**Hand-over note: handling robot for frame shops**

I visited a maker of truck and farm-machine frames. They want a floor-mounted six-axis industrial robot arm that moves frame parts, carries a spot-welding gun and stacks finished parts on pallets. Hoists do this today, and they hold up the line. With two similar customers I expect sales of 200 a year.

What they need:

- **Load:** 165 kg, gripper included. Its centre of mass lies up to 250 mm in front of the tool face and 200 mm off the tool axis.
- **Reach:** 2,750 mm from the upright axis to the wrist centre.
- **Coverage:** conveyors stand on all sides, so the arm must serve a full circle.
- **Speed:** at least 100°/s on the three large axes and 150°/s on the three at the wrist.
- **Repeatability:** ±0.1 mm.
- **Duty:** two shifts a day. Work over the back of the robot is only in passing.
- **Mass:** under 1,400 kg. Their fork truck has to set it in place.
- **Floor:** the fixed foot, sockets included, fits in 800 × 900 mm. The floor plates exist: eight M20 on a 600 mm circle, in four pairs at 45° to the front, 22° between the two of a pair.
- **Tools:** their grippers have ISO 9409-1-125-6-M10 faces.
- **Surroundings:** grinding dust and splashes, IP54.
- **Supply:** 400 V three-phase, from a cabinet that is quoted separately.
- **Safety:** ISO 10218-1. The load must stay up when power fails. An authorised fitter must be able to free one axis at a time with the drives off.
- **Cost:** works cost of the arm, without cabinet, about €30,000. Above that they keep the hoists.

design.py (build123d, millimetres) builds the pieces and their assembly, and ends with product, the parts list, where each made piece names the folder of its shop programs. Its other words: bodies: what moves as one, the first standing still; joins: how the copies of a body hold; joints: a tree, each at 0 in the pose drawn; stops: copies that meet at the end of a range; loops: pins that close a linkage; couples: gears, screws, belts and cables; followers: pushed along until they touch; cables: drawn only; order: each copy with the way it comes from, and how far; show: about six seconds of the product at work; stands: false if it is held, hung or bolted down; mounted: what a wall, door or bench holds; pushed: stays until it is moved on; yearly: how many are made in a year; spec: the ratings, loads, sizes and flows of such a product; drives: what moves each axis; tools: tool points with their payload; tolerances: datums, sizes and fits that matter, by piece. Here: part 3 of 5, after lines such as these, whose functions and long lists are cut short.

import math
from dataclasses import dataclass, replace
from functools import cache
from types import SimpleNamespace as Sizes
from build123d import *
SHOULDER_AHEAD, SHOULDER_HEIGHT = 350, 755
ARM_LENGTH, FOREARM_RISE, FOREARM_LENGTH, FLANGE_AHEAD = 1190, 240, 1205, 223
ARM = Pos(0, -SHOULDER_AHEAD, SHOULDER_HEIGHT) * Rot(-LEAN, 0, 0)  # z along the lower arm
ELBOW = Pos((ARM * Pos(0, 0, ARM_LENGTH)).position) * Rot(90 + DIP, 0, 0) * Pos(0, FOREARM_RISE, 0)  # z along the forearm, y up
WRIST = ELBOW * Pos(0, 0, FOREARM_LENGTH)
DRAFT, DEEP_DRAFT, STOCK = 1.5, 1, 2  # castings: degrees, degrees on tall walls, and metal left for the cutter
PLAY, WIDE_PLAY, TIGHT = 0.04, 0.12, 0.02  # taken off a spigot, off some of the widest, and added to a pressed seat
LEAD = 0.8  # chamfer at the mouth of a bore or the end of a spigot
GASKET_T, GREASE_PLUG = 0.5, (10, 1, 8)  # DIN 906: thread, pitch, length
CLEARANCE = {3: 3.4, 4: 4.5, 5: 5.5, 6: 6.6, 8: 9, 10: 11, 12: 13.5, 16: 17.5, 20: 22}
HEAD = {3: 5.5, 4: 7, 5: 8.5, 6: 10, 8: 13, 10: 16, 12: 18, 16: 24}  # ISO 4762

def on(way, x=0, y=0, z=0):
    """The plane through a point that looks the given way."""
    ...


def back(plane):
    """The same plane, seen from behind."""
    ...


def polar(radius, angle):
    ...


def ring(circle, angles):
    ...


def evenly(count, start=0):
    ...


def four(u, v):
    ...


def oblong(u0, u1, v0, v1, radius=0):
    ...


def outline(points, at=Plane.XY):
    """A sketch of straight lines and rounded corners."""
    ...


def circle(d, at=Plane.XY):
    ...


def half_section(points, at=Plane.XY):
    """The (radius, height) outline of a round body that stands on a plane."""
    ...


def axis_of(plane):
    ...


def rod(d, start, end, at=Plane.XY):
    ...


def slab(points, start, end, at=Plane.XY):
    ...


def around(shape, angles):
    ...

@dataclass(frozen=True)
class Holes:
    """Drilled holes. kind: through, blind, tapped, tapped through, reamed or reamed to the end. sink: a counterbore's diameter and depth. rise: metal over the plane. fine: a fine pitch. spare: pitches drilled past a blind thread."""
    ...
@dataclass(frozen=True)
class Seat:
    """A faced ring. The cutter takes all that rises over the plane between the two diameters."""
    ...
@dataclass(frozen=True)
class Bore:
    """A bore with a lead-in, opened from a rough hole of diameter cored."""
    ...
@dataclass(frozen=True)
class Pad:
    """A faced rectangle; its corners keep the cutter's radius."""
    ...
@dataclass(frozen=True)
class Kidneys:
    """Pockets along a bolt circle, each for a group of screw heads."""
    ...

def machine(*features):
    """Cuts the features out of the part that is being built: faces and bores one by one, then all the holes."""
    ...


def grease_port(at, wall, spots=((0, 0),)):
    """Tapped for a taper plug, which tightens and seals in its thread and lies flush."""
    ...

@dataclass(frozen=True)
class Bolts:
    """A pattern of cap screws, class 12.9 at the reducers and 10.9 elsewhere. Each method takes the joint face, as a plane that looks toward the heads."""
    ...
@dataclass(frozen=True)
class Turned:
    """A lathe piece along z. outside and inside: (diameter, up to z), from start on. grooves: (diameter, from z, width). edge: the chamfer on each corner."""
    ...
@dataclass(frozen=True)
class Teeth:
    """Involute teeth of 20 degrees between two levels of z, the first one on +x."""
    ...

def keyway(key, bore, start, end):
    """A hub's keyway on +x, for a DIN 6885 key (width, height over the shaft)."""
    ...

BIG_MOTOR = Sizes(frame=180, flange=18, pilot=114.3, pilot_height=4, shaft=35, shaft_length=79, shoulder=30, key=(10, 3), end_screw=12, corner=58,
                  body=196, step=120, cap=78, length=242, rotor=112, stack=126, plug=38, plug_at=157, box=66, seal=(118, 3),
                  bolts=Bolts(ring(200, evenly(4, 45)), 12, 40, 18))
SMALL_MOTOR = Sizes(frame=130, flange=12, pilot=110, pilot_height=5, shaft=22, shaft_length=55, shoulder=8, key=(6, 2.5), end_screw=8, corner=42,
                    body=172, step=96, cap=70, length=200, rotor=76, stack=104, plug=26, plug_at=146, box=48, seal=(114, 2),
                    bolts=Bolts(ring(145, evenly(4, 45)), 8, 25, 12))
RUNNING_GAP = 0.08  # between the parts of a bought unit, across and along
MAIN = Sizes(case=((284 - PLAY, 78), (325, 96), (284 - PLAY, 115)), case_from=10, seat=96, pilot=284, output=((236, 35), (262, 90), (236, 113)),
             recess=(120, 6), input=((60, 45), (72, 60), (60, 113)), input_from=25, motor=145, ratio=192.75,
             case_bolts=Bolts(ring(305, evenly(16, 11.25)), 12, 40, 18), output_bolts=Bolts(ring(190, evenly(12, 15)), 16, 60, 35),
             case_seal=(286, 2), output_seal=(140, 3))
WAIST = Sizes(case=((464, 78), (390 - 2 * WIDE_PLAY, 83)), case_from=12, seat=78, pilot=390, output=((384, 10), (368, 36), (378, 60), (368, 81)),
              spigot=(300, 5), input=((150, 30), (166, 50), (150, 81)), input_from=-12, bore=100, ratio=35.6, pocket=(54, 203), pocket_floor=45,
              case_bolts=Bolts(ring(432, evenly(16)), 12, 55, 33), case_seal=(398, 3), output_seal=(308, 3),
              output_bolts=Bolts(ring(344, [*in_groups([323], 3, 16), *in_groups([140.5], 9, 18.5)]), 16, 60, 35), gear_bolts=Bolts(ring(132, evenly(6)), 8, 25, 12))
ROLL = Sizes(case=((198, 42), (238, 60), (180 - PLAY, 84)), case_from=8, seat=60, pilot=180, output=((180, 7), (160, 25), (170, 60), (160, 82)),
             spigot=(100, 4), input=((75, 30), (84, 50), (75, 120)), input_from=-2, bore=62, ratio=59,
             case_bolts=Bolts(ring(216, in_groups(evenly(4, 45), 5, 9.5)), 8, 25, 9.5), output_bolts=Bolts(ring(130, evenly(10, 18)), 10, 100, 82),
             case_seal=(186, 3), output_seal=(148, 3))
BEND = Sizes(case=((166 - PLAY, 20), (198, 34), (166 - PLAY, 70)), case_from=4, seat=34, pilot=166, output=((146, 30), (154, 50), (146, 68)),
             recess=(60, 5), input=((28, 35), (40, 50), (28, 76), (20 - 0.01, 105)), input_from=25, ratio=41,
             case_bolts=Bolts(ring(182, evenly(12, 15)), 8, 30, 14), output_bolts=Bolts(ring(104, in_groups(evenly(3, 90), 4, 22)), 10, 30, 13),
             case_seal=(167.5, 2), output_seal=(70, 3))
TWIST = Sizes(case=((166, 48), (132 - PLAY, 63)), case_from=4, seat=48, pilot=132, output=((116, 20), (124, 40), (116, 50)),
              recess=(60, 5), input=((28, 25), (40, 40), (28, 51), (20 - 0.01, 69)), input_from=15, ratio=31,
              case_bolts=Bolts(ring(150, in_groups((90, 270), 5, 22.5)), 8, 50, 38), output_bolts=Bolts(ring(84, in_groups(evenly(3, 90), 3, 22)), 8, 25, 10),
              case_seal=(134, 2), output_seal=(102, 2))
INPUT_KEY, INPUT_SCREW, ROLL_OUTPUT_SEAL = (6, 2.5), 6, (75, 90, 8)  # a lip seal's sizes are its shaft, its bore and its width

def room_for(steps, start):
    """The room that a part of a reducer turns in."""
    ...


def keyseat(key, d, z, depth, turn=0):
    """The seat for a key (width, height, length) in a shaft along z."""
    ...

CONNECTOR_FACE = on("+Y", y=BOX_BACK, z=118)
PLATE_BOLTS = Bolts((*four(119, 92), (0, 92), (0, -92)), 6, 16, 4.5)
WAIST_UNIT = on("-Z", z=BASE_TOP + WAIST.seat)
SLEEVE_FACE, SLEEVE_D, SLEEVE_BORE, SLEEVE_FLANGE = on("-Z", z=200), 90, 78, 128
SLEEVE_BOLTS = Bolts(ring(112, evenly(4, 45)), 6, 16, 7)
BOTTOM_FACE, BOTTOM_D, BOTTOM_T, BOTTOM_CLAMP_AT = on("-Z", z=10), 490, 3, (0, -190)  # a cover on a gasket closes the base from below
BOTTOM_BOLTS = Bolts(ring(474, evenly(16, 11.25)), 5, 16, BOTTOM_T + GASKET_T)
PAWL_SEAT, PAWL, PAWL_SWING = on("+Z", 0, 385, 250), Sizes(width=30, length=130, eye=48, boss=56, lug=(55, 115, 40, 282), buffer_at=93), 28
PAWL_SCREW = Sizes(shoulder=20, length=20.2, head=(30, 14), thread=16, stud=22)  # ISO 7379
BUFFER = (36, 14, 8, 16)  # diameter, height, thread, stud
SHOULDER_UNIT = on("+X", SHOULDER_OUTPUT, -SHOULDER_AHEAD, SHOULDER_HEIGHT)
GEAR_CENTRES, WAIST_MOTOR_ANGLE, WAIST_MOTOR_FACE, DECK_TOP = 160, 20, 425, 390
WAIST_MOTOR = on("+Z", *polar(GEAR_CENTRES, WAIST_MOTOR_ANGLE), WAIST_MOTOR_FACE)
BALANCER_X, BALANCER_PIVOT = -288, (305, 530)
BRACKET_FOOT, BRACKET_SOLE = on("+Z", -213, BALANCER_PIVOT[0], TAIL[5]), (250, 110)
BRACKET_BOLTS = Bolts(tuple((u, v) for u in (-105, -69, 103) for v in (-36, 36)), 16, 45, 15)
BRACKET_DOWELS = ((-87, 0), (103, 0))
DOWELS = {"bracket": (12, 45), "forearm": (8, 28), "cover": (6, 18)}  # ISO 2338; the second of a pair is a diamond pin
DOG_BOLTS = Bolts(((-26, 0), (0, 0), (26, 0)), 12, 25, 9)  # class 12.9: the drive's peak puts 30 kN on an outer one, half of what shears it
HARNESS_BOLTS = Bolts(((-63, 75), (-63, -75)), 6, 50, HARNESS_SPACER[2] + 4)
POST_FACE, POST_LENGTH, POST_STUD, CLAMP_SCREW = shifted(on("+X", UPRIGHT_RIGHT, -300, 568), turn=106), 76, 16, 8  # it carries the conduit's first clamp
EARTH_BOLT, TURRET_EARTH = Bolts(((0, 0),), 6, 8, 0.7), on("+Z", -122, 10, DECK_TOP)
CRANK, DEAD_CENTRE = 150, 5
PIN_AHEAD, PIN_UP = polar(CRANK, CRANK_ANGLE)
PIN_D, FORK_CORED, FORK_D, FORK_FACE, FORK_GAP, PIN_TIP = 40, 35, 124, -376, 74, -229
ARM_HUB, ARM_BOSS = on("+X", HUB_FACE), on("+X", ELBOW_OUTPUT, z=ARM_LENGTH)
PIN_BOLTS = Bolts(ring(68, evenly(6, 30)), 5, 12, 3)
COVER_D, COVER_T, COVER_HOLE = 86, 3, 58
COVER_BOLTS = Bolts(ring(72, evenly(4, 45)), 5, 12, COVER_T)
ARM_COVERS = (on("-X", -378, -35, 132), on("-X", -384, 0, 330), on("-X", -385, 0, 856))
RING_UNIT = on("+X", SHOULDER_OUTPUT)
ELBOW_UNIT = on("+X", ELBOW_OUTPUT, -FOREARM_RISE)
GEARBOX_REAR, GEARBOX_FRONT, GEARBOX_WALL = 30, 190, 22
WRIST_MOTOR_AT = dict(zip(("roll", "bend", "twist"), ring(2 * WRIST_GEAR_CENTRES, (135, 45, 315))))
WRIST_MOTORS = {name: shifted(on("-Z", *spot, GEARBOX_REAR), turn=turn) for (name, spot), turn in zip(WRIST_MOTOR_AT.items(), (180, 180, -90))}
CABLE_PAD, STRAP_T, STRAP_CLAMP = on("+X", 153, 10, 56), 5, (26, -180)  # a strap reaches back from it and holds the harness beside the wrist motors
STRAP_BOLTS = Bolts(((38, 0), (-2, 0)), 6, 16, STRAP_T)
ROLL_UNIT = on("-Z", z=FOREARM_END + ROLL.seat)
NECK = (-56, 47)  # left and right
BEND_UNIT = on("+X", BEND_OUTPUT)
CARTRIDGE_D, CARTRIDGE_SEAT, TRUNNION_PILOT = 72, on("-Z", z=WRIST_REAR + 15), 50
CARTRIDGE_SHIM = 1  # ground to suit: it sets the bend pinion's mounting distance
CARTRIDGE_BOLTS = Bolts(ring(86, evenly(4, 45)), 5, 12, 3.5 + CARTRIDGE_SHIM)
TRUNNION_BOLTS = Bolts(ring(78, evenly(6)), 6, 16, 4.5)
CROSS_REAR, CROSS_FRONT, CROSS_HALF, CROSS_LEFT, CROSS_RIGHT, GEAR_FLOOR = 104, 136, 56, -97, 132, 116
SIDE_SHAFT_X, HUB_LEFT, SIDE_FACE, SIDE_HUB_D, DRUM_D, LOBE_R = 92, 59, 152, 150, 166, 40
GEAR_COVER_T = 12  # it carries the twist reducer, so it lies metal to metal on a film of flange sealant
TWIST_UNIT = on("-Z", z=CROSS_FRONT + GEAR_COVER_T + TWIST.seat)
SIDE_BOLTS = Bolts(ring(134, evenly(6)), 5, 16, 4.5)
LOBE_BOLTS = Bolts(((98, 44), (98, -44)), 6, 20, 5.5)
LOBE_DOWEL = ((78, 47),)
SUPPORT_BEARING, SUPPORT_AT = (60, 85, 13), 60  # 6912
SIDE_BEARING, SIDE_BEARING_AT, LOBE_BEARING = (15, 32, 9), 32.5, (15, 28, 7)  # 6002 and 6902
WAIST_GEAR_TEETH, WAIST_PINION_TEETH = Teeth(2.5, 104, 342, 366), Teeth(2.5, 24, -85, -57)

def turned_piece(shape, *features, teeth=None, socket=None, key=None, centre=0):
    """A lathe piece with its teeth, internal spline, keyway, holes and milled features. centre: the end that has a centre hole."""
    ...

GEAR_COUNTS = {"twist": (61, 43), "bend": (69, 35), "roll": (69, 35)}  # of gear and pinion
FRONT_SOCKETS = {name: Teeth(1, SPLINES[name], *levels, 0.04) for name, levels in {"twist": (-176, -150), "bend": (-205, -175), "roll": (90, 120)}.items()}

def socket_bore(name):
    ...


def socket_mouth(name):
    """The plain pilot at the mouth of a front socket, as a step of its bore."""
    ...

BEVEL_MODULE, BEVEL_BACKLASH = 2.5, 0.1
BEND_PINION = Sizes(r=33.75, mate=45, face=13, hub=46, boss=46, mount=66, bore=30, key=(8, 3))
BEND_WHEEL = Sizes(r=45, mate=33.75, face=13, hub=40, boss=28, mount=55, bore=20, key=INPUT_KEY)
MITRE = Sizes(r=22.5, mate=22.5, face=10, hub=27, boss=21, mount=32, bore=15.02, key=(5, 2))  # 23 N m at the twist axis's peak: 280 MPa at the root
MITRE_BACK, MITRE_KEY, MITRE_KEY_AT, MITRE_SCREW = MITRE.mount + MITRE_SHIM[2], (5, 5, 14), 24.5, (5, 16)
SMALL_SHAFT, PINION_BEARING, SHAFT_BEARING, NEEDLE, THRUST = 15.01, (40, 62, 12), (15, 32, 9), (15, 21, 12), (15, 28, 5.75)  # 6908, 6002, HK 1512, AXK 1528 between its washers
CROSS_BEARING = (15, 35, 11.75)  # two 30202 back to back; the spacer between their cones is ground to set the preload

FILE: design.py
CROSS_BEARINGS_AT = MITRE_BACK, SIDE_SHAFT_X - MITRE_BACK - CROSS_BEARING[2]
CROSS_SPACER = (20, 15.1, CROSS_BEARINGS_AT[1] - CROSS_BEARINGS_AT[0] - CROSS_BEARING[2])
PINION_BEARINGS_AT, STUB_BEARING_AT = (-165, -BEND_PINION.mount - PINION_BEARING[2]), -130
CARTRIDGE_SEAL, STUB_SEAL = ((50, 62, 7), -194), ((20, 32, 7), STUB_BEARING_AT - 2)  # they close the wrist's grease room toward the forearm
BEVEL_KEY_AT, SET_SCREW = -57.5, (6, 12)  # the set screw holds the pinion against its bearing
SET_SCREW_THREAD = Holes(on("-X", -BEND_PINION.hub / 2, 0, BEVEL_KEY_AT), ((0, 0),), SET_SCREW[0], (BEND_PINION.hub - BEND_PINION.bore) / 2, "tapped through")
STUB_SPACER = (12, 6, 0.6)  # ground to suit: the first mitre gear's washer seats on it, and leaves the twist pinion shaft its end play
NOSE_END = -MITRE_BACK - THRUST[2] - 0.05


def toe(bevel):
    return (1 - bevel.face / math.hypot(bevel.r, bevel.mate)) * bevel.mate


def bevel_count(bevel):
    return round(2 * bevel.r / BEVEL_MODULE)


def bevel_gap(bevel):
    """The room between two teeth, on +x: an involute on the back cone, tapering to the apex."""
    cone = math.hypot(bevel.r, bevel.mate)
    virtual = Teeth(BEVEL_MODULE, bevel_count(bevel) * cone / bevel.mate, backlash=BEVEL_BACKLASH)
    sections = []
    for share in (1.1, 0.55):
        left, right = ([polar(share * r, way * (180 / virtual.count - half)) for r, half in virtual.flank(tip=1.2)] for way in (1, -1))
        gap = Wire([Edge.make_three_point_arc(*left), Edge.make_line(left[2], right[2]), Edge.make_three_point_arc(*right[::-1]), Edge.make_line(right[0], left[0])])
        sections.append(Plane((0, 0, -share * cone * cone / bevel.mate), x_dir=(bevel.mate, 0, bevel.r), z_dir=(-bevel.r, 0, bevel.mate)) * gap)
    return Solid.make_loft(sections, ruled=True)


@cache
def make_bevel(name):
    """Its first tooth and its keyway lie on +x."""
    bevel, holes = {"pinion": (BEND_PINION, [SET_SCREW_THREAD]), "wheel": (BEND_WHEEL, []), "mitre": (MITRE, [])}[name]
    share, cone, count = toe(bevel) / bevel.mate, math.hypot(bevel.r, bevel.mate), bevel_count(bevel)
    tip, heel = ((bevel.r + height * bevel.mate / cone, height * bevel.r / cone - bevel.mate) for height in (BEVEL_MODULE, -2 * BEVEL_MODULE))
    section = [(bevel.bore / 2, -toe(bevel)), (share * bevel.r, -toe(bevel)), (share * tip[0], share * tip[1]), (*tip, 0.5), heel,
               (bevel.hub / 2, heel[1]), (bevel.hub / 2, 1 - bevel.mount), (bevel.boss / 2 - 0.2, 1 - bevel.mount), (bevel.boss / 2 - 0.2, -bevel.mount), (bevel.bore / 2, -bevel.mount)]
    with BuildPart() as gear:
        revolve(half_section(section), Axis.Z)
        add(around(bevel_gap(bevel), evenly(count, 180 / count)), mode=Mode.SUBTRACT)
        add(keyway(bevel.key, bevel.bore, -bevel.mount, 0), mode=Mode.SUBTRACT)
        machine(*holes)
    return gear.part


def mitre_seat(apex, way, turn=0):
    """The key seat and the end thread for a mitre gear whose back lies that way from its apex. The shaft ends short of the gear's face, so that the washer clamps the gear or a spacer."""
    end = on("-Z" if way > 0 else "+Z", z=apex + way * MITRE_END)
    return keyseat(MITRE_KEY, NEEDLE[0], apex + way * MITRE_KEY_AT, 3, turn), Holes(end, ((0, 0),), MITRE_SCREW[0], MITRE_SCREW[1] - 2, "tapped")


MITRE_END, BEVEL_KEY = round(toe(MITRE) + 0.5), (8, 7, 16)  # DIN 6885
MITRE_SEATS = {"stub": [mitre_seat(0, -1)], "cross": [mitre_seat(0, 1), mitre_seat(SIDE_SHAFT_X, -1)], "side": [mitre_seat(0, 1, 90)]}
CARTRIDGE_JOINT = CARTRIDGE_SEAT.offset(CARTRIDGE_SHIM)
CARTRIDGE = Turned(CARTRIDGE_JOINT.origin.Z - 9, ((98, CARTRIDGE_JOINT.origin.Z), (CARTRIDGE_D - PLAY, -BEND_PINION.mount)),
                   ((PINION_BEARING[1], PINION_BEARINGS_AT[0] + PINION_BEARING[2]), (56, PINION_BEARINGS_AT[1]), (PINION_BEARING[1], -BEND_PINION.mount)))
CARTRIDGE_HOLES = replace(CARTRIDGE_BOLTS, grip=CARTRIDGE_BOLTS.grip - CARTRIDGE_SHIM).through(CARTRIDGE_JOINT, 9)
BEND_SHAFT = Turned(FRONT_SOCKETS["bend"].start, ((CARTRIDGE_SEAL[0][0], PINION_BEARINGS_AT[0] - 2), (46, PINION_BEARINGS_AT[0]), (PINION_BEARING[0] + TIGHT / 2, -BEND_PINION.mount - 0.2), (BEND_PINION.bore + TIGHT, NOSE_END)),
                    (socket_mouth("bend"), (socket_bore("bend"), FRONT_SOCKETS["bend"].end + 5), (33, STUB_BEARING_AT - 10), (SHAFT_BEARING[1], STUB_BEARING_AT + SHAFT_BEARING[2]), (24, STUB_BEARING_AT + SHAFT_BEARING[2] + 2),
                     (16, NOSE_END - NEEDLE[2]), (NEEDLE[1] - TIGHT, NOSE_END)), ((42, FRONT_SOCKETS["bend"].end, 5),))
BEND_KEYSEAT = keyseat(BEVEL_KEY, BEND_PINION.bore, BEVEL_KEY_AT, 4)
SET_SCREW_POCKET = Holes(on("-X", -BEND_PINION.bore / 2, 0, BEVEL_KEY_AT), ((0, 0),), SET_SCREW[0] + 0.1, SET_SCREW[1] - SET_SCREW_THREAD.depth, "blind")
TWIST_STUB = Turned(FRONT_SOCKETS["twist"].start, ((28, STUB_BEARING_AT - 12), (STUB_SEAL[0][0], STUB_BEARING_AT), (SMALL_SHAFT, -MITRE_END)),
                    (socket_mouth("twist"), (socket_bore("twist"), FRONT_SOCKETS["twist"].end + 4), (0, -MITRE_END)), ((21, FRONT_SOCKETS["twist"].end, 3.15),))
TRUNNION_FLANGE, TRUNNION_SEAL, TRUNNION_GROOVE = 94, (45, 3), (45.2, 38, 4.15)
TRUNNION = Turned(MITRE_BACK, ((TRUNNION_PILOT - PLAY, NECK[1]), (TRUNNION_FLANGE, SUPPORT_AT - 2), (65, SUPPORT_AT), (SUPPORT_BEARING[0] + TIGHT / 2, SUPPORT_AT + SUPPORT_BEARING[2])),
                  ((CROSS_BEARING[1], CROSS_BEARINGS_AT[0] + CROSS_BEARING[2]), (30, CROSS_BEARINGS_AT[1]), (CROSS_BEARING[1], SUPPORT_AT + 3), (54, SUPPORT_AT + SUPPORT_BEARING[2])), (TRUNNION_GROOVE,))
TRUNNION_HOLES = TRUNNION_BOLTS.through(on("+Z", z=NECK[1]), SUPPORT_AT - 2 - NECK[1])
CROSS_SHAFT = Turned(MITRE_END, ((SMALL_SHAFT, SIDE_SHAFT_X - MITRE_END),))
SIDE_TEETH, FLANGE_TEETH = Teeth(2, 30, GEAR_FLOOR + 2, GEAR_FLOOR + 16), Teeth(2, 62, 65, 77)
SIDE_SHAFT = Turned(MITRE_END, ((SMALL_SHAFT, SIDE_BEARING_AT + SIDE_BEARING[2]), (20, SIDE_TEETH.start), (SIDE_TEETH.tip, SIDE_TEETH.end), (18, CROSS_FRONT), (SMALL_SHAFT, CROSS_FRONT + LOBE_BEARING[2])))
FLANGE_GEAR = Turned(TWIST.input[-2][1], ((34, FLANGE_TEETH.start), (FLANGE_TEETH.tip, FLANGE_TEETH.end)), ((20.02, TWIST.input[-1][1] + 1), (30, FLANGE_TEETH.end)))


def mitre_cuts(shaft):
    return [cut for seat in MITRE_SEATS[shaft] for cut in seat]


def make_cartridge():
    return turned_piece(CARTRIDGE, CARTRIDGE_HOLES)


def make_bend_pinion_shaft():
    return turned_piece(BEND_SHAFT, BEND_KEYSEAT, SET_SCREW_POCKET, socket=FRONT_SOCKETS["bend"])


def make_twist_pinion_shaft():
    return turned_piece(TWIST_STUB, *mitre_cuts("stub"), socket=FRONT_SOCKETS["twist"])


def make_trunnion():
    return turned_piece(TRUNNION, TRUNNION_HOLES)


def make_cross_shaft():
    return turned_piece(CROSS_SHAFT, *mitre_cuts("cross"))


def make_side_shaft():
    return turned_piece(SIDE_SHAFT, *mitre_cuts("side"), teeth=SIDE_TEETH)


def make_flange_gear():
    with BuildPart() as gear:
        add(turned_piece(FLANGE_GEAR, teeth=FLANGE_TEETH))
        add(keyway(INPUT_KEY, TWIST.input[-1][0], FLANGE_GEAR.start, FLANGE_GEAR.inside[0][1]), mode=Mode.SUBTRACT)
    return gear.part


# ================================================================ tool flange: ISO 9409-1-125-6-M10
FLANGE_JOINT, FLANGE_FACE = back(TWIST_UNIT), on("+Z", z=FLANGE_AHEAD)
FLANGE_RECESS, FLANGE_POCKETS = 8, FLANGE_AHEAD - FLANGE_JOINT.origin.Z - TWIST.output_bolts.grip  # the screws' heads lie below the floor of the centring bore
TOOL_FLANGE = Turned(FLANGE_JOINT.origin.Z - TWIST.recess[1] + 1, ((TWIST.recess[0] - PLAY, FLANGE_JOINT.origin.Z), (160, FLANGE_AHEAD)), ((0, FLANGE_AHEAD - FLANGE_RECESS), (80, FLANGE_AHEAD)), edge=LEAD)
FLANGE_MILLED = [Kidneys(FLANGE_FACE, 84, 18, evenly(3, 90), 22, FLANGE_POCKETS), TWIST.output_bolts.through(FLANGE_JOINT),
                 Holes(FLANGE_FACE, ring(125, (90,)), 10, 12, "reamed"), Holes(FLANGE_FACE, ring(146, (270,)), 6, 6, "blind")]
FLANGE_THREADS = Holes(FLANGE_FACE, ring(125, evenly(6)), 10, FLANGE_AHEAD - FLANGE_JOINT.origin.Z + 1, "tapped through")


def make_tool_flange():
    return turned_piece(TOOL_FLANGE, *FLANGE_MILLED, FLANGE_THREADS)


# ================================================================ balancer: z from the rear pivot toward the arm's pin
PIVOT = Vector(BALANCER_X, *BALANCER_PIVOT)
PIN = (ARM * Pos(BALANCER_X, -PIN_AHEAD, PIN_UP)).position
BALANCER = Plane(PIVOT, x_dir=(1, 0, 0), z_dir=PIN - PIVOT).location
BALANCER_LENGTH = (PIN - PIVOT).length
BALANCER_SPAN = math.hypot(SHOULDER_HEIGHT - BALANCER_PIVOT[1], SHOULDER_AHEAD + BALANCER_PIVOT[0])
BALANCER_LONGEST = BALANCER_SPAN + CRANK
PIN_END = BALANCER * Pos(0, 0, BALANCER_LENGTH)
EYE_WIDTH, REAR_EYE_D, ROD_EYE_D, ROD_EYE_LENGTH = 70, 128, 88, 150

PIVOT_BEARING, EYE_BEARING = (55, 68, 25), (PIN_D, 50, 30)  # two NK 55/25 in the rear eye, two NK 40/30 in the rod's: a light press, between two lip seals
PIVOT_SEAL, EYE_SEAL, ROD_WIPER = (55, 68, 8), (PIN_D, 50, 4), (40, 48, 4)
GAS_SPRING = Sizes(body=110, height=195, rod=50, stroke=140, port=20, groove=(96, 4, 8.2))  # 32.4 kN at dead centre and 40.7 kN, or 5830 N m, at full lean
SPRING_SEAT, CYLINDER_BORE, SLEEVE_END, BARREL_END, BARREL_SPIGOT, GLAND_THREAD, ROD_THREAD = 125, 112, 296, 502, (121, 24), (116, 2, 18), (24, 3, 30)
CAP_JOINT = on("-Z", z=SPRING_SEAT)
CAP_BOLTS = Bolts(ring(132, (0, 50, 130, 180, 230, 310)), 8, 30, 18)
EYE_FACES = on("+X", EYE_WIDTH / 2), on("-X", -EYE_WIDTH / 2)


def eye_cuts(bearing):
    """The two faces and the bore of an eye, for a pair of needle bearings."""
    d = bearing[1]
    return [Seat(EYE_FACES[0], d + 20, d - 14), Bore(EYE_FACES[0], d - TIGHT, EYE_WIDTH + 3, d - 6)], [Seat(EYE_FACES[1], d + 20, d - 14), Bore(EYE_FACES[1], d - TIGHT, 1, d - TIGHT)]


PIVOT_CUTS, EYE_CUTS = eye_cuts(PIVOT_BEARING), eye_cuts(EYE_BEARING)
EYE_PORTS = grease_port(on("-Z", z=-REAR_EYE_D / 2), 32), grease_port(on("-Y", y=-ROD_EYE_D / 2), 21)
REAR_EYE_CUTS = [Seat(back(CAP_JOINT), 158, 0), Holes(back(CAP_JOINT), CAP_BOLTS.spots, CLEARANCE[CAP_BOLTS.size], CAP_BOLTS.grip + 1)]
ROD_EYE_FOOT = on("-Z", z=-ROD_EYE_LENGTH)
ROD_EYE_CUTS = [Pad(ROD_EYE_FOOT, 76, 76), Holes(ROD_EYE_FOOT, ((0, 0),), ROD_THREAD[0], ROD_THREAD[2] + 5, "tapped")]
SPRING_SLEEVE = Turned(SPRING_SEAT, ((156, SLEEVE_END - 14), (146, SLEEVE_END)),
                       ((CYLINDER_BORE, SLEEVE_END - BARREL_SPIGOT[1] - 0.5), (BARREL_SPIGOT[0], SLEEVE_END)), edge=1)
BREATHER_PORT = on("-X", -78, 0, SLEEVE_END - 32)  # the barrel breathes through a filter, and not past the rod
CHARGE_PORT = on("+Y", 0, 78, SPRING_SEAT + GAS_SPRING.port)  # the gas spring is fitted empty, and charged through it at dead centre
KEEPER, GAS_STUD = (8, 30), (8, 30)  # they hold the gas spring and its rod while it is empty: a set screw in its mounting groove, and a stud
KEEPER_AT = on("-Y", 0, -GAS_SPRING.groove[0] / 2 - KEEPER[1], SPRING_SEAT + GAS_SPRING.groove[1] + GAS_SPRING.groove[2] / 2)
SLEEVE_HOLES = [CAP_BOLTS.tapped(CAP_JOINT), grease_port(BREATHER_PORT, 22), grease_port(CHARGE_PORT, 22), Holes(KEEPER_AT, ((0, 0),), KEEPER[0], 23, "tapped through", rise=2)]
BARREL = Turned(SLEEVE_END - BARREL_SPIGOT[1], ((BARREL_SPIGOT[0] - PLAY, SLEEVE_END), (128, BARREL_END)), ((CYLINDER_BORE, BARREL_END - GLAND_THREAD[2] - 5), (GLAND_THREAD[0], BARREL_END)),
                ((GLAND_THREAD[0] + 1, BARREL_END - GLAND_THREAD[2] - 5, 5),), 1)
ROD_D, BUSH = 40, (48, 44)
GLAND_COLLAR, GLAND_END = BARREL_END + 12, BARREL_END + 40
GLAND = Turned(BARREL_END - GLAND_THREAD[2], ((GLAND_THREAD[0], BARREL_END), (128, GLAND_COLLAR), (64, GLAND_END)),
               ((BUSH[0], BARREL_END - GLAND_THREAD[2] + BUSH[1]), (ROD_D + 1, GLAND_END - ROD_WIPER[2]), (ROD_WIPER[1], GLAND_END)), ((GLAND_THREAD[0] - 3, BARREL_END - 4.15, 4.15),), 1)
GLAND_HOLES = Holes(on("+Z", z=GLAND_COLLAR), ring(104, evenly(4, 45)), 8, 8, "blind")  # for a pin spanner
GUIDE_BUSH = Turned(GLAND.start, ((BUSH[0] + 4 * TIGHT, GLAND.start + BUSH[1]),), ((ROD_D + 0.12, GLAND.start + BUSH[1]),))  # pressing closes its bore by 0.08
PISTON_T, PISTON_CLEAR = 22, 5  # the piston stands this far off the gland at dead centre, where the gas spring is still pressed in
PISTON_FACE = GLAND.start - PISTON_CLEAR - BALANCER_LONGEST
ROD_SHOULDER = round(PISTON_FACE)
PISTON = Turned(ROD_SHOULDER - PISTON_T, ((CYLINDER_BORE - 0.2, ROD_SHOULDER),), ((ROD_THREAD[0], ROD_SHOULDER),), edge=1)
PISTON_VENT = Holes(on("+Z", z=ROD_SHOULDER), ((40, 0),), 5, PISTON_T + 1)
ROD = Turned(PISTON.start + 2, ((ROD_THREAD[0], ROD_SHOULDER), (ROD_D - 0.02, -ROD_EYE_LENGTH), (ROD_THREAD[0], ROD_THREAD[2] - ROD_EYE_LENGTH)),
             grooves=((ROD_THREAD[0] - 4.4, ROD_SHOULDER - 5, 5), (ROD_THREAD[0] - 4.4, -ROD_EYE_LENGTH, 5)), edge=1.5)
ROD_SOCKET, GAS_ROD_SOCKET = (Holes(face, ((0, 0),), GAS_STUD[0], 16, "tapped") for face in (on("-Z", z=ROD.start), on("+Z")))
FORK_PIN = Turned(-8, ((88, 0), (PIN_D - TIGHT, PIN_TIP - FORK_FACE - 1)), edge=1)
FORK_PIN_HOLES = PIN_BOLTS.through(on("-Z"), -FORK_PIN.start)
BOSS_LEFT, BOSS_RIGHT, PIVOT_STEP = BALANCER_X + EYE_WIDTH / 2 + 0.1, -160, 48
PIVOT_PIN = Turned(-12, ((124, -2), (80, 0), (PIVOT_BEARING[0] - TIGHT, EYE_WIDTH + 0.2), (PIVOT_STEP - TIGHT, EYE_WIDTH + BOSS_RIGHT - BOSS_LEFT - 1)), edge=1)
PIVOT_CAP = Turned(0, ((82, 10),), edge=1.5)
PIVOT_BOLTS = Bolts(ring(32, evenly(4, 45)), 8, 25, PIVOT_CAP.end)
PIVOT_CAP_HOLES = PIVOT_BOLTS.through(Plane.XY)
PIVOT_PIN_HOLES = PIVOT_BOLTS.tapped(on("+Z", z=PIVOT_PIN.end)), Holes(on("-Z", z=PIVOT_PIN.start), ring(96, evenly(4, 45)), 8, 6, "blind")
BRACKET_T, POST_LEFT, PIVOT_CORED = 32, -222, 42
POST_ROWS = [(-127, 53, -12, -168, -132), (-108, 50, 0, -176, -140), (-56, 46, 0, -177, -144), (-30, 45, 0, -177, -163), (0, 42, 0, -177, -165)]  # from the pivot's level: half depth, flare, right side in front and behind
BRACKET_FACES = on("-X", BOSS_LEFT, *BALANCER_PIVOT), on("+X", BOSS_RIGHT, *BALANCER_PIVOT)
BRACKET_CUTS = [Pad(back(BRACKET_FOOT), BRACKET_SOLE[0] + 16, BRACKET_SOLE[1] + 16)], [Seat(BRACKET_FACES[0], 96, 0), Bore(BRACKET_FACES[0], PIVOT_STEP, BOSS_RIGHT - BOSS_LEFT + 3, PIVOT_CORED)], [Seat(BRACKET_FACES[1], 96, 36)], [
    BRACKET_BOLTS.through(BRACKET_FOOT, BRACKET_T), Holes(BRACKET_FOOT.offset(BRACKET_T), BRACKET_DOWELS, DOWELS["bracket"][0], BRACKET_T + 1, "reamed")]


def drafted_eye(points, bearing):
    """An eye's blank, drafted both ways from its middle plane, with a cored hole and a boss of stock on each face."""
    r, half = bearing[1] / 2, EYE_WIDTH / 2 + STOCK
    with BuildPart() as eye:
        for way in (1, -1):
            extrude(outline(points, on("+X")), EYE_WIDTH / 2 - 1, dir=(way, 0, 0), taper=DRAFT)
        revolve(half_section([(0, -half), (r + 7, -half), (r + 10, 0), (r + 7, half), (0, half)], on("+X")), Axis.X)
        add(rod(2 * r - 6, -50, 50, on("+X")), mode=Mode.SUBTRACT)
    return eye.solid()


@cache
def rear_eye_casting():
    r = REAR_EYE_D / 2
    with BuildPart() as eye:
        add(drafted_eye([(-r - 4, -r, r - 3), (r + 4, -r, r - 3), (r - 8, SPRING_SEAT - 10), (8 - r, SPRING_SEAT - 10)], PIVOT_BEARING))
        revolve(half_section([(0, SPRING_SEAT - CAP_BOLTS.grip), (75, SPRING_SEAT - CAP_BOLTS.grip, 2), (75, SPRING_SEAT + STOCK), (0, SPRING_SEAT + STOCK)]), Axis.Z)
    return eye.solid()


def make_rear_eye():
    with BuildPart() as eye:
        add(rear_eye_casting())
        machine(*PIVOT_CUTS[0], *PIVOT_CUTS[1], *REAR_EYE_CUTS, EYE_PORTS[0])
    return eye.part


@cache
def rod_eye_casting():
    r = ROD_EYE_D / 2
    with BuildPart() as eye:
        add(drafted_eye([(-28, -ROD_EYE_LENGTH - STOCK - 0.8, 4), (28, -ROD_EYE_LENGTH - STOCK - 0.8, 4), (28, -70, 80), (r, -18, r), (r, r, r - 1), (-r, r, r - 1), (-r, -18, r), (-28, -70, 80)], EYE_BEARING))
    return eye.solid()


def make_rod_eye():
    with BuildPart() as eye:
        add(rod_eye_casting())
        machine(*EYE_CUTS[0], *EYE_CUTS[1], *ROD_EYE_CUTS, EYE_PORTS[1])
    return eye.part


@cache
def bracket_casting():
    y, z = BALANCER_PIVOT
    long, wide = (size / 2 for size in BRACKET_SOLE)
    with BuildPart() as bracket:
        extrude(outline(oblong(-long, long, -wide, wide, 8), BRACKET_FOOT.offset(-STOCK)), BRACKET_T + STOCK, taper=DRAFT)
        loft([outline([(POST_LEFT + flare, y - half, 5), (front, y - half, 5), (rear, y + half, 5), (POST_LEFT + flare, y + half, 5)], Plane.XY.offset(z + level))
              for level, half, flare, front, rear in POST_ROWS], ruled=True)
        revolve(half_section([(0, BOSS_LEFT - STOCK), (44, BOSS_LEFT - STOCK, 2), (45, BOSS_RIGHT + STOCK, 2), (0, BOSS_RIGHT + STOCK)], on("+X", 0, y, z)), axis_of(BRACKET_FACES[1]))
        add(rod(PIVOT_CORED, -120, 9, BRACKET_FACES[1]), mode=Mode.SUBTRACT)
    return bracket.solid()


def make_balancer_bracket():
    with BuildPart() as bracket:
        add(bracket_casting())
        machine(*(feature for side in BRACKET_CUTS for feature in side))
    return bracket.part


def make_spring_sleeve():
    return turned_piece(SPRING_SLEEVE, *SLEEVE_HOLES)


def make_barrel():
    return turned_piece(BARREL)


def make_gland():
    return turned_piece(GLAND, GLAND_HOLES)


def make_guide_bush():
    return turned_piece(GUIDE_BUSH)


def make_piston():
    return turned_piece(PISTON, PISTON_VENT)


def make_balancer_rod():
    return turned_piece(ROD, ROD_SOCKET, centre=1)


def make_fork_pin():
    return turned_piece(FORK_PIN, FORK_PIN_HOLES, centre=1)


def make_pivot_pin():
    return turned_piece(PIVOT_PIN, *PIVOT_PIN_HOLES, centre=1)


def make_pivot_cap():
    return turned_piece(PIVOT_CAP, PIVOT_CAP_HOLES)


def make_gas_cylinder():
    shape = Turned(0, ((GAS_SPRING.body, GAS_SPRING.height),), ((0, 18), (GAS_SPRING.rod + RUNNING_GAP, GAS_SPRING.height)), (GAS_SPRING.groove,), 1)
    return turned_piece(shape, Holes(on("+Y", 0, GAS_SPRING.body / 2, GAS_SPRING.port), ((0, 0),), 6, 8, "blind"))


def make_gas_rod():
    """Its end, which bears on the piston, is z = 0."""
    return turned_piece(Turned(-GAS_SPRING.stroke - 30, ((GAS_SPRING.rod, 0),), edge=1), GAS_ROD_SOCKET)


# ================================================================ plates and covers: each lies on z = 0
SIDE_COVER_T, PLATE_T, DOG_T, WASHER_T = 4, 4, 20, 3
PLATE_OUTLINE = oblong(-129, 129, -102, 102, 10)
CONNECTORS, CONNECTOR_HOLE = ((-76, 0), (-22, 0)), (35, 112)  # Han 24B bulkhead housings
CONNECTOR_BOLTS = Bolts(four(16, 65), 4, 10, 5)
BUTTONS, BUTTON_HOLE, EARTH_AT = tuple((u, v) for v in (36, 0, -36) for u in (46, 74)), 12.3, (9, -68)
BUTTON_THREAD, BUTTON_LENGTH, BUTTON_TAGS = (12, 1), 14, (-2.4, 2.4)
KEY_AT, KEY_THREAD, KEY_LENGTH, KEY_PADS = (60, -64), (16, 1), 20, (9, -46)  # the buttons are dead until this key switch is held turned
BOARD_AT, BOARD_SIZE, BOARD_CORNER, BOARD_T, STANDOFF = (60, 0), (84, 140), 3, 1.6, 36
BUTTON_PADS = [(BOARD_AT[0] - u, v) for u, v in BUTTONS]
BOARD_PLUGS, BRAKE_PLUGS = {"supply": (-20, -57), "encoders": (35.5, 51.5)}, [(math.copysign(34, x), y - 4) for x, y in BUTTON_PADS]
BOARD_SPOTS, FUSE_AT, CELL_AT, CELL_PEG = four(37, 65), (2, BOARD_PLUGS["supply"][1]), (-2, 56), (23.24, -6)
BOARD_PEGS = (FUSE_AT, *((CELL_AT[0] + way * CELL_PEG[0], CELL_AT[1] + way * CELL_PEG[1]) for way in (1, -1)))  # for the holders of fuse and cell
KEY_WIRES = tuple((KEY_PADS[0] + u, KEY_PADS[1]) for u in (-2.7, 2.7))
DOG_OUTLINE = [(-41, 14, 2), (-41, -14, 2), (-24, -14, 4), (-24, -51, 2), (24, -51, 2), (24, -14, 4), (41, -14, 2), (41, 14, 2)]
PAWL_OUTLINE = [(-PAWL.eye / 2, PAWL.eye / 2, PAWL.eye / 2 - 1), (-PAWL.eye / 2, -20, 20), (-PAWL.width / 2, -50, 20), (-PAWL.width / 2, -PAWL.length, PAWL.width / 2 - 0.5)]
PAWL_OUTLINE += [(-u, v, r) for u, v, r in PAWL_OUTLINE[::-1]]
PAWL_HOLE = Bore(Plane.XY.offset(DOG_T), PAWL_SCREW.shoulder + 0.1, DOG_T + 1, PAWL_SCREW.shoulder - 4)
GROMMET_HOLE = 70
DOG_HOLES = DOG_BOLTS.through(Plane.XY, DOG_T)
COVER_TOP = Plane.XY.offset(GEAR_COVER_T)
GEAR_COVER_OUTLINE = [(-DRUM_D / 2, -DRUM_D / 2, DRUM_D / 2 - 0.5), (34.4, -DRUM_D / 2, DRUM_D / 2), (61.4, -CROSS_HALF, 4), (CROSS_RIGHT, -CROSS_HALF, LOBE_R),
                      (CROSS_RIGHT, CROSS_HALF, LOBE_R), (61.4, CROSS_HALF, 4), (34.4, DRUM_D / 2, DRUM_D / 2), (-DRUM_D / 2, DRUM_D / 2, DRUM_D / 2 - 0.5)]
GEAR_COVER_UNDER = [Bore(on("-Z"), TWIST.pilot, GEAR_COVER_T + 0.5, TWIST.pilot - 4), Bore(on("-Z", SIDE_SHAFT_X), LOBE_BEARING[1], LOBE_BEARING[2] + 0.1, lead=0.5), Bore(on("-Z", SIDE_SHAFT_X), 22, LOBE_BEARING[2] + 1, lead=0)]
GEAR_COVER_HOLES = [Holes(COVER_TOP, TWIST.case_bolts.spots, CLEARANCE[8], GEAR_COVER_T + 1), LOBE_BOLTS.through(Plane.XY, GEAR_COVER_T), Holes(COVER_TOP, LOBE_DOWEL, 6, GEAR_COVER_T + 1, "reamed")]
PLATE_THREADS = Holes(Plane.XY.offset(PLATE_T), tuple((u + du, v + dv) for u, v in CONNECTORS for du, dv in CONNECTOR_BOLTS.spots), CONNECTOR_BOLTS.size, PLATE_T + 1, "tapped through")


def bolt_holes(bolts):
    return [(CLEARANCE[bolts.size], spot) for spot in bolts.spots]


# Laser-cut blanks: thickness, outline (a diameter, or corners) and openings ((diameter, spot), or corners)
BLANKS = {
    "connector plate": (PLATE_T, PLATE_OUTLINE, [*bolt_holes(PLATE_BOLTS), *((BUTTON_HOLE, spot) for spot in BUTTONS), (CLEARANCE[6], EARTH_AT), (KEY_THREAD[0] + 0.3, KEY_AT),
                                                 *((CLEARANCE[4], (BOARD_AT[0] + u, BOARD_AT[1] + v)) for u, v in BOARD_SPOTS),
                                                 *(oblong(u - CONNECTOR_HOLE[0] / 2, u + CONNECTOR_HOLE[0] / 2, v - CONNECTOR_HOLE[1] / 2, v + CONNECTOR_HOLE[1] / 2, 3) for u, v in CONNECTORS)]),
    "plate gasket": (GASKET_T, PLATE_OUTLINE, [*bolt_holes(PLATE_BOLTS), oblong(-108, 108, -81, 81, 12)]),
    "sleeve gasket": (GASKET_T, SLEEVE_FLANGE, [*bolt_holes(SLEEVE_BOLTS), (SLEEVE_D + 0.5, (0, 0))]),
    "access cover": (COVER_T, COVER_D, bolt_holes(COVER_BOLTS)),
    "clamp cover": (COVER_T, COVER_D, [*bolt_holes(COVER_BOLTS), (CLEARANCE[CLAMP_SCREW], (0, 0))]),
    "side cover": (SIDE_COVER_T, SIDE_HUB_D - 2, bolt_holes(SIDE_BOLTS)),
    "side gasket": (GASKET_T, SIDE_HUB_D - 2, [*bolt_holes(SIDE_BOLTS), (122, (0, 0))]),
    "gear cover": (GEAR_COVER_T, GEAR_COVER_OUTLINE, [(TWIST.pilot - 4, (0, 0))]),
    "harness plate": (PLATE_T, [(55, -40, 40), (55, 40, 40), (-76, 100, 12), (-76, -100, 12)], [*bolt_holes(HARNESS_BOLTS), (GROMMET_HOLE, (0, 0))]),
    "harness strap": (STRAP_T, [(48, 14, 5), (-12, 14, 5), (-12, -14, 20), (10, -194, 8), (42, -194, 8), (48, -14, 20)], [*bolt_holes(STRAP_BOLTS), (CLEARANCE[CLAMP_SCREW], STRAP_CLAMP)]),
    "waist dog": (DOG_T, DOG_OUTLINE, []),
    "waist pawl": (DOG_T, PAWL_OUTLINE, [(PAWL_HOLE.cored, (0, 0))]),
    "bottom cover": (BOTTOM_T, BOTTOM_D, [*bolt_holes(BOTTOM_BOLTS), (CLEARANCE[CLAMP_SCREW], BOTTOM_CLAMP_AT)]),
    "bottom gasket": (GASKET_T, BOTTOM_D, [*bolt_holes(BOTTOM_BOLTS), (458, (0, 0))]),
    "cartridge shim": (CARTRIDGE_SHIM, 98, [*bolt_holes(CARTRIDGE_BOLTS), (CARTRIDGE_D + 0.5, (0, 0))]),
    "input washer": (WASHER_T, 28, [(CLEARANCE[INPUT_SCREW], (0, 0))]),
    "mitre washer": (WASHER_T, 22, [(CLEARANCE[MITRE_SCREW[0]], (0, 0))]),
}


def plate_piece(name, *features):
    thickness, edge, openings = BLANKS[name]
    with BuildPart() as plate:
        extrude(outline(edge) if isinstance(edge, list) else circle(edge), thickness, dir=(0, 0, 1))
        for opening in openings:
            extrude(outline(opening) if isinstance(opening, list) else circle(opening[0], on("+Z", *opening[1])), thickness, dir=(0, 0, 1), mode=Mode.SUBTRACT)
        machine(*features)
    return plate.part


def make_connector_plate():
    return plate_piece("connector plate", PLATE_THREADS)


def make_plate_gasket():
    return plate_piece("plate gasket")


def make_sleeve_gasket():
    return plate_piece("sleeve gasket")


def make_access_cover():
    return plate_piece("access cover")


def make_clamp_cover():
    return plate_piece("clamp cover")


def make_side_cover():
    return plate_piece("side cover")


def make_side_gasket():
    return plate_piece("side gasket")


def make_gear_cover():
    return plate_piece("gear cover", *GEAR_COVER_UNDER, *GEAR_COVER_HOLES)


def make_harness_plate():
    return plate_piece("harness plate")


def make_harness_strap():
    return plate_piece("harness strap")


def make_waist_dog():
    return plate_piece("waist dog", DOG_HOLES)


def make_waist_pawl():
    return plate_piece("waist pawl", PAWL_HOLE)


def make_bottom_cover():
    return plate_piece("bottom cover")


def make_bottom_gasket():
    return plate_piece("bottom gasket")


def make_cartridge_shim():
    return plate_piece("cartridge shim")


def make_input_washer():
    return plate_piece("input washer")


def make_mitre_washer():
    return plate_piece("mitre washer")


def make_service_board():
    with BuildPart() as board:
        extrude(outline(oblong(-BOARD_SIZE[0] / 2, BOARD_SIZE[0] / 2, -BOARD_SIZE[1] / 2, BOARD_SIZE[1] / 2, BOARD_CORNER)), BOARD_T, dir=(0, 0, 1))
        machine(Holes(Plane.XY.offset(BOARD_T), BOARD_SPOTS, 4.3, BOARD_T + 1), Holes(Plane.XY.offset(BOARD_T), BOARD_PEGS, 2.7, BOARD_T + 1))
        machine(Holes(Plane.XY.offset(BOARD_T), KEY_WIRES, 1.75, BOARD_T + 1))
    return board.part


# ================================================================ standard parts
SOCKET = {4: 3, 5: 4, 6: 5, 8: 6, 10: 8, 12: 10, 16: 14}
END_WASHER = {8: (28, 3), 12: (44, 4)}  # ISO 7094
CONDUIT_D, BRANCH_D = 42, 28
CLAMP, BRANCH_CLAMP = (Sizes(outer=d + 10, bore=d + 0.4, width=18, height=d / 2 + 25, foot=20) for d in (CONDUIT_D, BRANCH_D))
CONNECTOR = Sizes(flange=(43, 142, 5), body=(43, 120, 29), insert=(34, 110, 22))  # Han 24B


def cut_socket_head(across_flats, top, depth):
    extrude(outline(ring(across_flats / math.cos(math.radians(30)), evenly(6)), Plane.XY.offset(top)), depth, dir=(0, 0, -1), mode=Mode.SUBTRACT)


@cache
def make_cap_screw(size, length):
    r = HEAD[size] / 2
    with BuildPart() as screw:
        revolve(half_section([(0, -length), (size / 2, -length), (size / 2, 0), (r, 0), (r, 0.9 * size), (r - 0.1 * size, size), (0, size)]), Axis.Z)
        cut_socket_head(SOCKET[size], size, size / 2)
    return screw.part


def make_button_screw(size, length):
    with BuildPart() as screw:
        revolve(half_section([(0, -length), (size / 2, -length), (size / 2, 0), (0.95 * size, 0), (0.95 * size, 0.1 * size), (0.5 * size, 0.55 * size), (0, 0.55 * size)]), Axis.Z)
        cut_socket_head(0.6 * size, 0.55 * size, 0.3 * size)
    return screw.part


def make_set_screw(size, length):
    with BuildPart() as screw:
        revolve(half_section(oblong(0, size / 2, -length, 0)), Axis.Z)
        cut_socket_head(size / 2, 0, 0.4 * size)
    return screw.part


def make_plug():
    """Its taper of 1 in 16 is left out."""
    return make_set_screw(GREASE_PLUG[0], GREASE_PLUG[2])


def make_breather():
    with BuildPart() as breather:
        add(rod(GREASE_PLUG[0], -GREASE_PLUG[2], 0))
        extrude(outline(ring(14, evenly(6))), 4)
        add(rod(9, 4, 7))
    return breather.part


def make_shoulder_screw():
    s, (head, height) = PAWL_SCREW, PAWL_SCREW.head
    with BuildPart() as screw:
        revolve(Turned(-s.stud, ((s.thread, 0), (s.shoulder - 0.02, s.length), (head, s.length + height)), edge=0).section(), Axis.Z)
        cut_socket_head(10, s.length + height, 8)
    return screw.part


def make_diamond_pin(d, length, land=3, oversize=0.03):
    """The second pin of a pair that lies along x: its r6 shank is pressed in below z = 0, and its head bears on two lands only."""
    with BuildPart() as pin:
        extrude(outline([(0.36 * d, 0), (land / 2, d / 2), (-land / 2, d / 2), (-0.36 * d, 0), (-land / 2, -d / 2), (land / 2, -d / 2)]), length / 2, dir=(0, 0, 1))
        add(rod(d - PLAY, 0, length / 2), mode=Mode.INTERSECT)
        add(rod(d + oversize, -length / 2, 0))
    return pin.part


def make_plain(outer, inner, length):
    """A dowel pin, washer or drawn needle bearing."""
    with BuildPart() as piece:
        revolve(half_section(oblong(inner / 2, outer / 2, 0, length)), Axis.Z)
    return piece.part


def make_end_washer(size):
    return make_plain(END_WASHER[size][0], CLEARANCE[size], END_WASHER[size][1])


def make_hexagon(across_flats, size, length):
    """A nut or a spacer."""
    with BuildPart() as nut:
        extrude(outline(ring(across_flats / math.cos(math.radians(30)), evenly(6))), length)
        add(rod(size, 0, length), mode=Mode.SUBTRACT)
    return nut.part


def make_circlip(groove, seat):
    """An open ring in a groove (diameter, width), on a shaft or in a bore of diameter seat."""
    d, width = groove
    free = seat + 1.6 * (seat - d) + math.copysign(1.5, seat - d)
    with BuildPart() as clip:
        revolve(half_section(oblong(min(d, free) / 2, max(d, free) / 2, 0, math.floor(2 * width) / 2)), Axis.Z, 345)
    return clip.part


def make_o_ring(seal):
    bore, cord = seal
    with BuildPart() as o_ring:
        Torus((bore + cord) / 2, cord / 2)
    return o_ring.part


def race(bearing):
    bore, outside, width = bearing
    middle, ball = (bore + outside) / 2, (outside - bore) / 6
    return (middle - 0.5, width / 3), (middle + ball, 2 * width / 3), (middle - 0.5, width)


def make_inner_ring(bearing):
    with BuildPart() as inner:
        revolve(Turned(0, race(bearing), edge=0).section(), Axis.Z)
        revolve(Turned(0, ((bearing[1], bearing[2]),), ((bearing[0], bearing[2]),)).section(), Axis.Z, mode=Mode.INTERSECT)
    return inner.part


def make_outer_ring(bearing):
    with BuildPart() as outer:
        revolve(Turned(0, ((bearing[1], bearing[2]),)).section(), Axis.Z)
        revolve(room_for(race(bearing), -1), Axis.Z, mode=Mode.SUBTRACT)
    return outer.part


def make_lip_seal(size):
    """Its open side, which faces the grease, is z = 0."""
    shaft, outside, width = size
    r, rim = shaft / 2, outside / 2 + 0.1
    h = rim - r
    with BuildPart() as seal:
        revolve(half_section([(rim, 0), (rim, width), (r + 0.1 * h, width), (r - 0.04 * h, width / 4), (r + 0.2 * h, width / 12), (r + 0.3 * h, 0.75 * width), (rim - h / 4, 0.75 * width), (rim - h / 4, 0)]), Axis.Z)
    return seal.part


def make_v_ring(shaft, room):
    """It grips a shaft, and its lip runs on a face that stands the room away."""
    r, width = shaft / 2 - 1, room + 0.4
    with BuildPart() as seal:
        revolve(half_section([(r, 0), (r + 5, 0), (r + 7, 7), (r + 3, 7), (r + 9, width - 1), (r + 8, width), (r + 1.2, 7.4), (r, 7)]), Axis.Z)
    return seal.part


def make_core_plug(d, height):
    return turned_piece(Turned(0, ((d + 0.1, height),), ((0, 2), (d - 4, height))))


def make_key(size):
    width, height, length = size
    with BuildPart() as key:
        extrude(outline(oblong(-length / 2, length / 2, -width / 2, width / 2, width / 2)), height)
    return key.part


def make_buffer():
    d, height, thread, stud = BUFFER
    with BuildPart() as buffer:
        revolve(half_section([(0, -stud), (thread / 2, -stud), (thread / 2, 0), (d / 2, 0), (d / 2 - 1, height, 3), (0, height)]), Axis.Z)
    return buffer.part


CLAMP_THREAD, CLAMP_BOLT = Holes(on("-Z"), ((0, 0),), CLAMP_SCREW, 18, "tapped"), (CLAMP_SCREW, 20)


def make_conduit_clamp(size=CLAMP):
    """It stands on z = 0, and the conduit runs along y."""
    middle = on("+Y", z=size.height)
    with BuildPart() as clamp:
        extrude(outline(oblong(-size.foot / 2, size.foot / 2, -size.width / 2, size.width / 2)), size.height)
        add(rod(size.outer, -size.width / 2, size.width / 2, middle))
        add(rod(size.bore, -size.width, size.width, middle), mode=Mode.SUBTRACT)
        machine(CLAMP_THREAD)
    return clamp.part


def make_clamp_post():
    with BuildPart() as post:
        extrude(outline(ring(17 / math.cos(math.radians(30)), evenly(6))), POST_LENGTH)
        add(rod(CLAMP_THREAD.d, -POST_STUD, POST_LENGTH + POST_STUD))
    return post.part


LEAD_SIZES = ((12, 12, 12, 9, 9, 9), (6,) * 6)  # power and encoder leads of the six axes: single flexible cores in a braid
LEAD_SPOTS, EARTH_LEAD, GROMMET_DEPTH = tuple(ring(circle_d, evenly(6)) for circle_d in (52, 18)), 4, 14


def make_grommet():
    """Its flange lies on z = 0, and its plug points to -z."""
    with BuildPart() as grommet:
        revolve(Turned(-GROMMET_DEPTH, ((GROMMET_HOLE + 0.6, 0), (GROMMET_HOLE + 10, 3)), ((EARTH_LEAD, 3),)).section(), Axis.Z)
        add([rod(d, -GROMMET_DEPTH, 3, on("+Z", *spot)) for sizes, spots in zip(LEAD_SIZES, LEAD_SPOTS) for d, spot in zip(sizes, spots)], mode=Mode.SUBTRACT)
    return grommet.part


def make_toothed_washer():
    return make_plain(11, 6.4, EARTH_BOLT.grip)


def make_connector():
    with BuildPart() as socket:
        for (wide, long, high), way in ((CONNECTOR.flange, 1), (CONNECTOR.body, 1), (CONNECTOR.insert, -1)):
            extrude(outline(oblong(-wide / 2, wide / 2, -long / 2, long / 2, 4)), high, dir=(0, 0, way))
        extrude(outline(oblong(-18, 18, -56, 56, 2), Plane.XY.offset(CONNECTOR.body[2])), 8, dir=(0, 0, -1), mode=Mode.SUBTRACT)
        machine(CONNECTOR_BOLTS.through(Plane.XY))
    return socket.part


def switch_tags(length):
    return [slab(oblong(u - 0.3, u + 0.3, -1.4, 1.4), -length - 5, -length) for u in BUTTON_TAGS]


def make_push_button():
    """The plunger lies sunk in a guard collar."""
    with BuildPart() as button:
        revolve(Turned(-BUTTON_LENGTH, ((BUTTON_THREAD[0], 0), (19, 8)), ((0, 2), (14, 8))).section(), Axis.Z)
        add([rod(9, 2, 4), *switch_tags(BUTTON_LENGTH)])
    return button.part


def make_key_switch():
    with BuildPart() as switch:
        revolve(Turned(-KEY_LENGTH, ((KEY_THREAD[0], 0), (22, 3), (13, 5))).section(), Axis.Z)
        add(slab(oblong(-1, 1, -4, 4), -4, 5), mode=Mode.SUBTRACT)
        add(switch_tags(KEY_LENGTH))
    return switch.part


# ================================================================ where the pieces stand
WORLD = Location()


def at(plane, frame=WORLD):
    return frame * plane.location


def up(z, turn=0):
    return Pos(0, 0, z) * Rot(0, 0, turn)


def meshing(angle, wheel, pinion):
    """How far a pinion is turned, with its centre at that angle from a wheel whose first tooth lies on +x."""
    return angle * (1 + wheel / pinion) + 180 / pinion * (pinion % 2 == 0)


CASES = {"waist": at(WAIST_UNIT), "shoulder": at(SHOULDER_UNIT), "elbow": at(ELBOW_UNIT, ELBOW), "roll": at(ROLL_UNIT, ELBOW), "bend": at(BEND_UNIT, WRIST), "twist": at(TWIST_UNIT, WRIST)}
OUTPUTS = {**CASES, "shoulder": at(RING_UNIT, ARM), "elbow": at(ARM_BOSS, ARM)}
REDUCERS = {"waist": WAIST, "shoulder": MAIN, "elbow": MAIN, "roll": ROLL, "bend": BEND, "twist": TWIST}
AXES, MAIN_AXES, WRIST_AXES = tuple(CASES), tuple(CASES)[:3], tuple(CASES)[3:]
MOTORS = {"waist": at(WAIST_MOTOR) * up(0, -90), "shoulder": CASES["shoulder"] * up(MAIN.motor, 90), "elbow": CASES["elbow"] * up(MAIN.motor, 180),
          **{axis: at(plane, ELBOW) for axis, plane in WRIST_MOTORS.items()}}
MOTOR_SIZES = {axis: BIG_MOTOR if axis in MAIN_AXES else SMALL_MOTOR for axis in AXES}

ROTORS = {"waist": at(WAIST_MOTOR) * up(0, WAIST_MOTOR_ANGLE + meshing(0, WAIST_GEAR_TEETH.count, WAIST_PINION_TEETH.count)),
          **{axis: CASES[axis] * up(MAIN.motor) for axis in MAIN_AXES[1:]},
          **{axis: at(on("-Z", *spot, GEARBOX_REAR), ELBOW) * up(0, -meshing(math.degrees(math.atan2(spot[1], spot[0])), *GEAR_COUNTS[axis])) for axis, spot in WRIST_MOTOR_AT.items()}}
WAIST_GEAR = up(0, WAIST_MOTOR_ANGLE)
CROSS_AXIS = at(on("+X"), WRIST)
SIDE_AXIS = WRIST * Pos(SIDE_SHAFT_X, 0, 0) * up(0, 90)
MITRES = WRIST, at(on("-X"), WRIST) * up(0, 180), CROSS_AXIS * up(SIDE_SHAFT_X), SIDE_AXIS * up(0, 90) * at(on("-Z"))
MITRE_FACES = [MITRES[0] * up(STUB_SPACER[2] - MITRE_END), *(place * up(-toe(MITRE)) for place in MITRES[1:])]
MITRE_KEYS = [at(seat.at, frame) for shaft, frame in (("stub", WRIST), ("cross", CROSS_AXIS), ("side", SIDE_AXIS)) for seat, _ in MITRE_SEATS[shaft]]
INPUT_FACES = CROSS_AXIS * up(-toe(BEND_WHEEL)), CASES["twist"] * up(FLANGE_GEAR.inside[0][1])
BOTTOM = at(BOTTOM_FACE.offset(GASKET_T))
BOTTOM_CLAMP = BOTTOM * Pos(BOTTOM_CLAMP_AT) * Rot(0, 180, 0)
PLATE = at(CONNECTOR_FACE.offset(GASKET_T))
PANEL, BOARD = PLATE * up(PLATE_T), PLATE * Pos(*BOARD_AT, -STANDOFF) * Rot(0, 180, 0)
PIVOT_AXIS = at(on("+X", BALANCER_X - EYE_WIDTH / 2 - 0.1, *BALANCER_PIVOT))
COVERS = [at(plane, ARM) for plane in ARM_COVERS]
CLAMPS = [cover * Rot(0, 180, 0) for cover in COVERS[1:]]
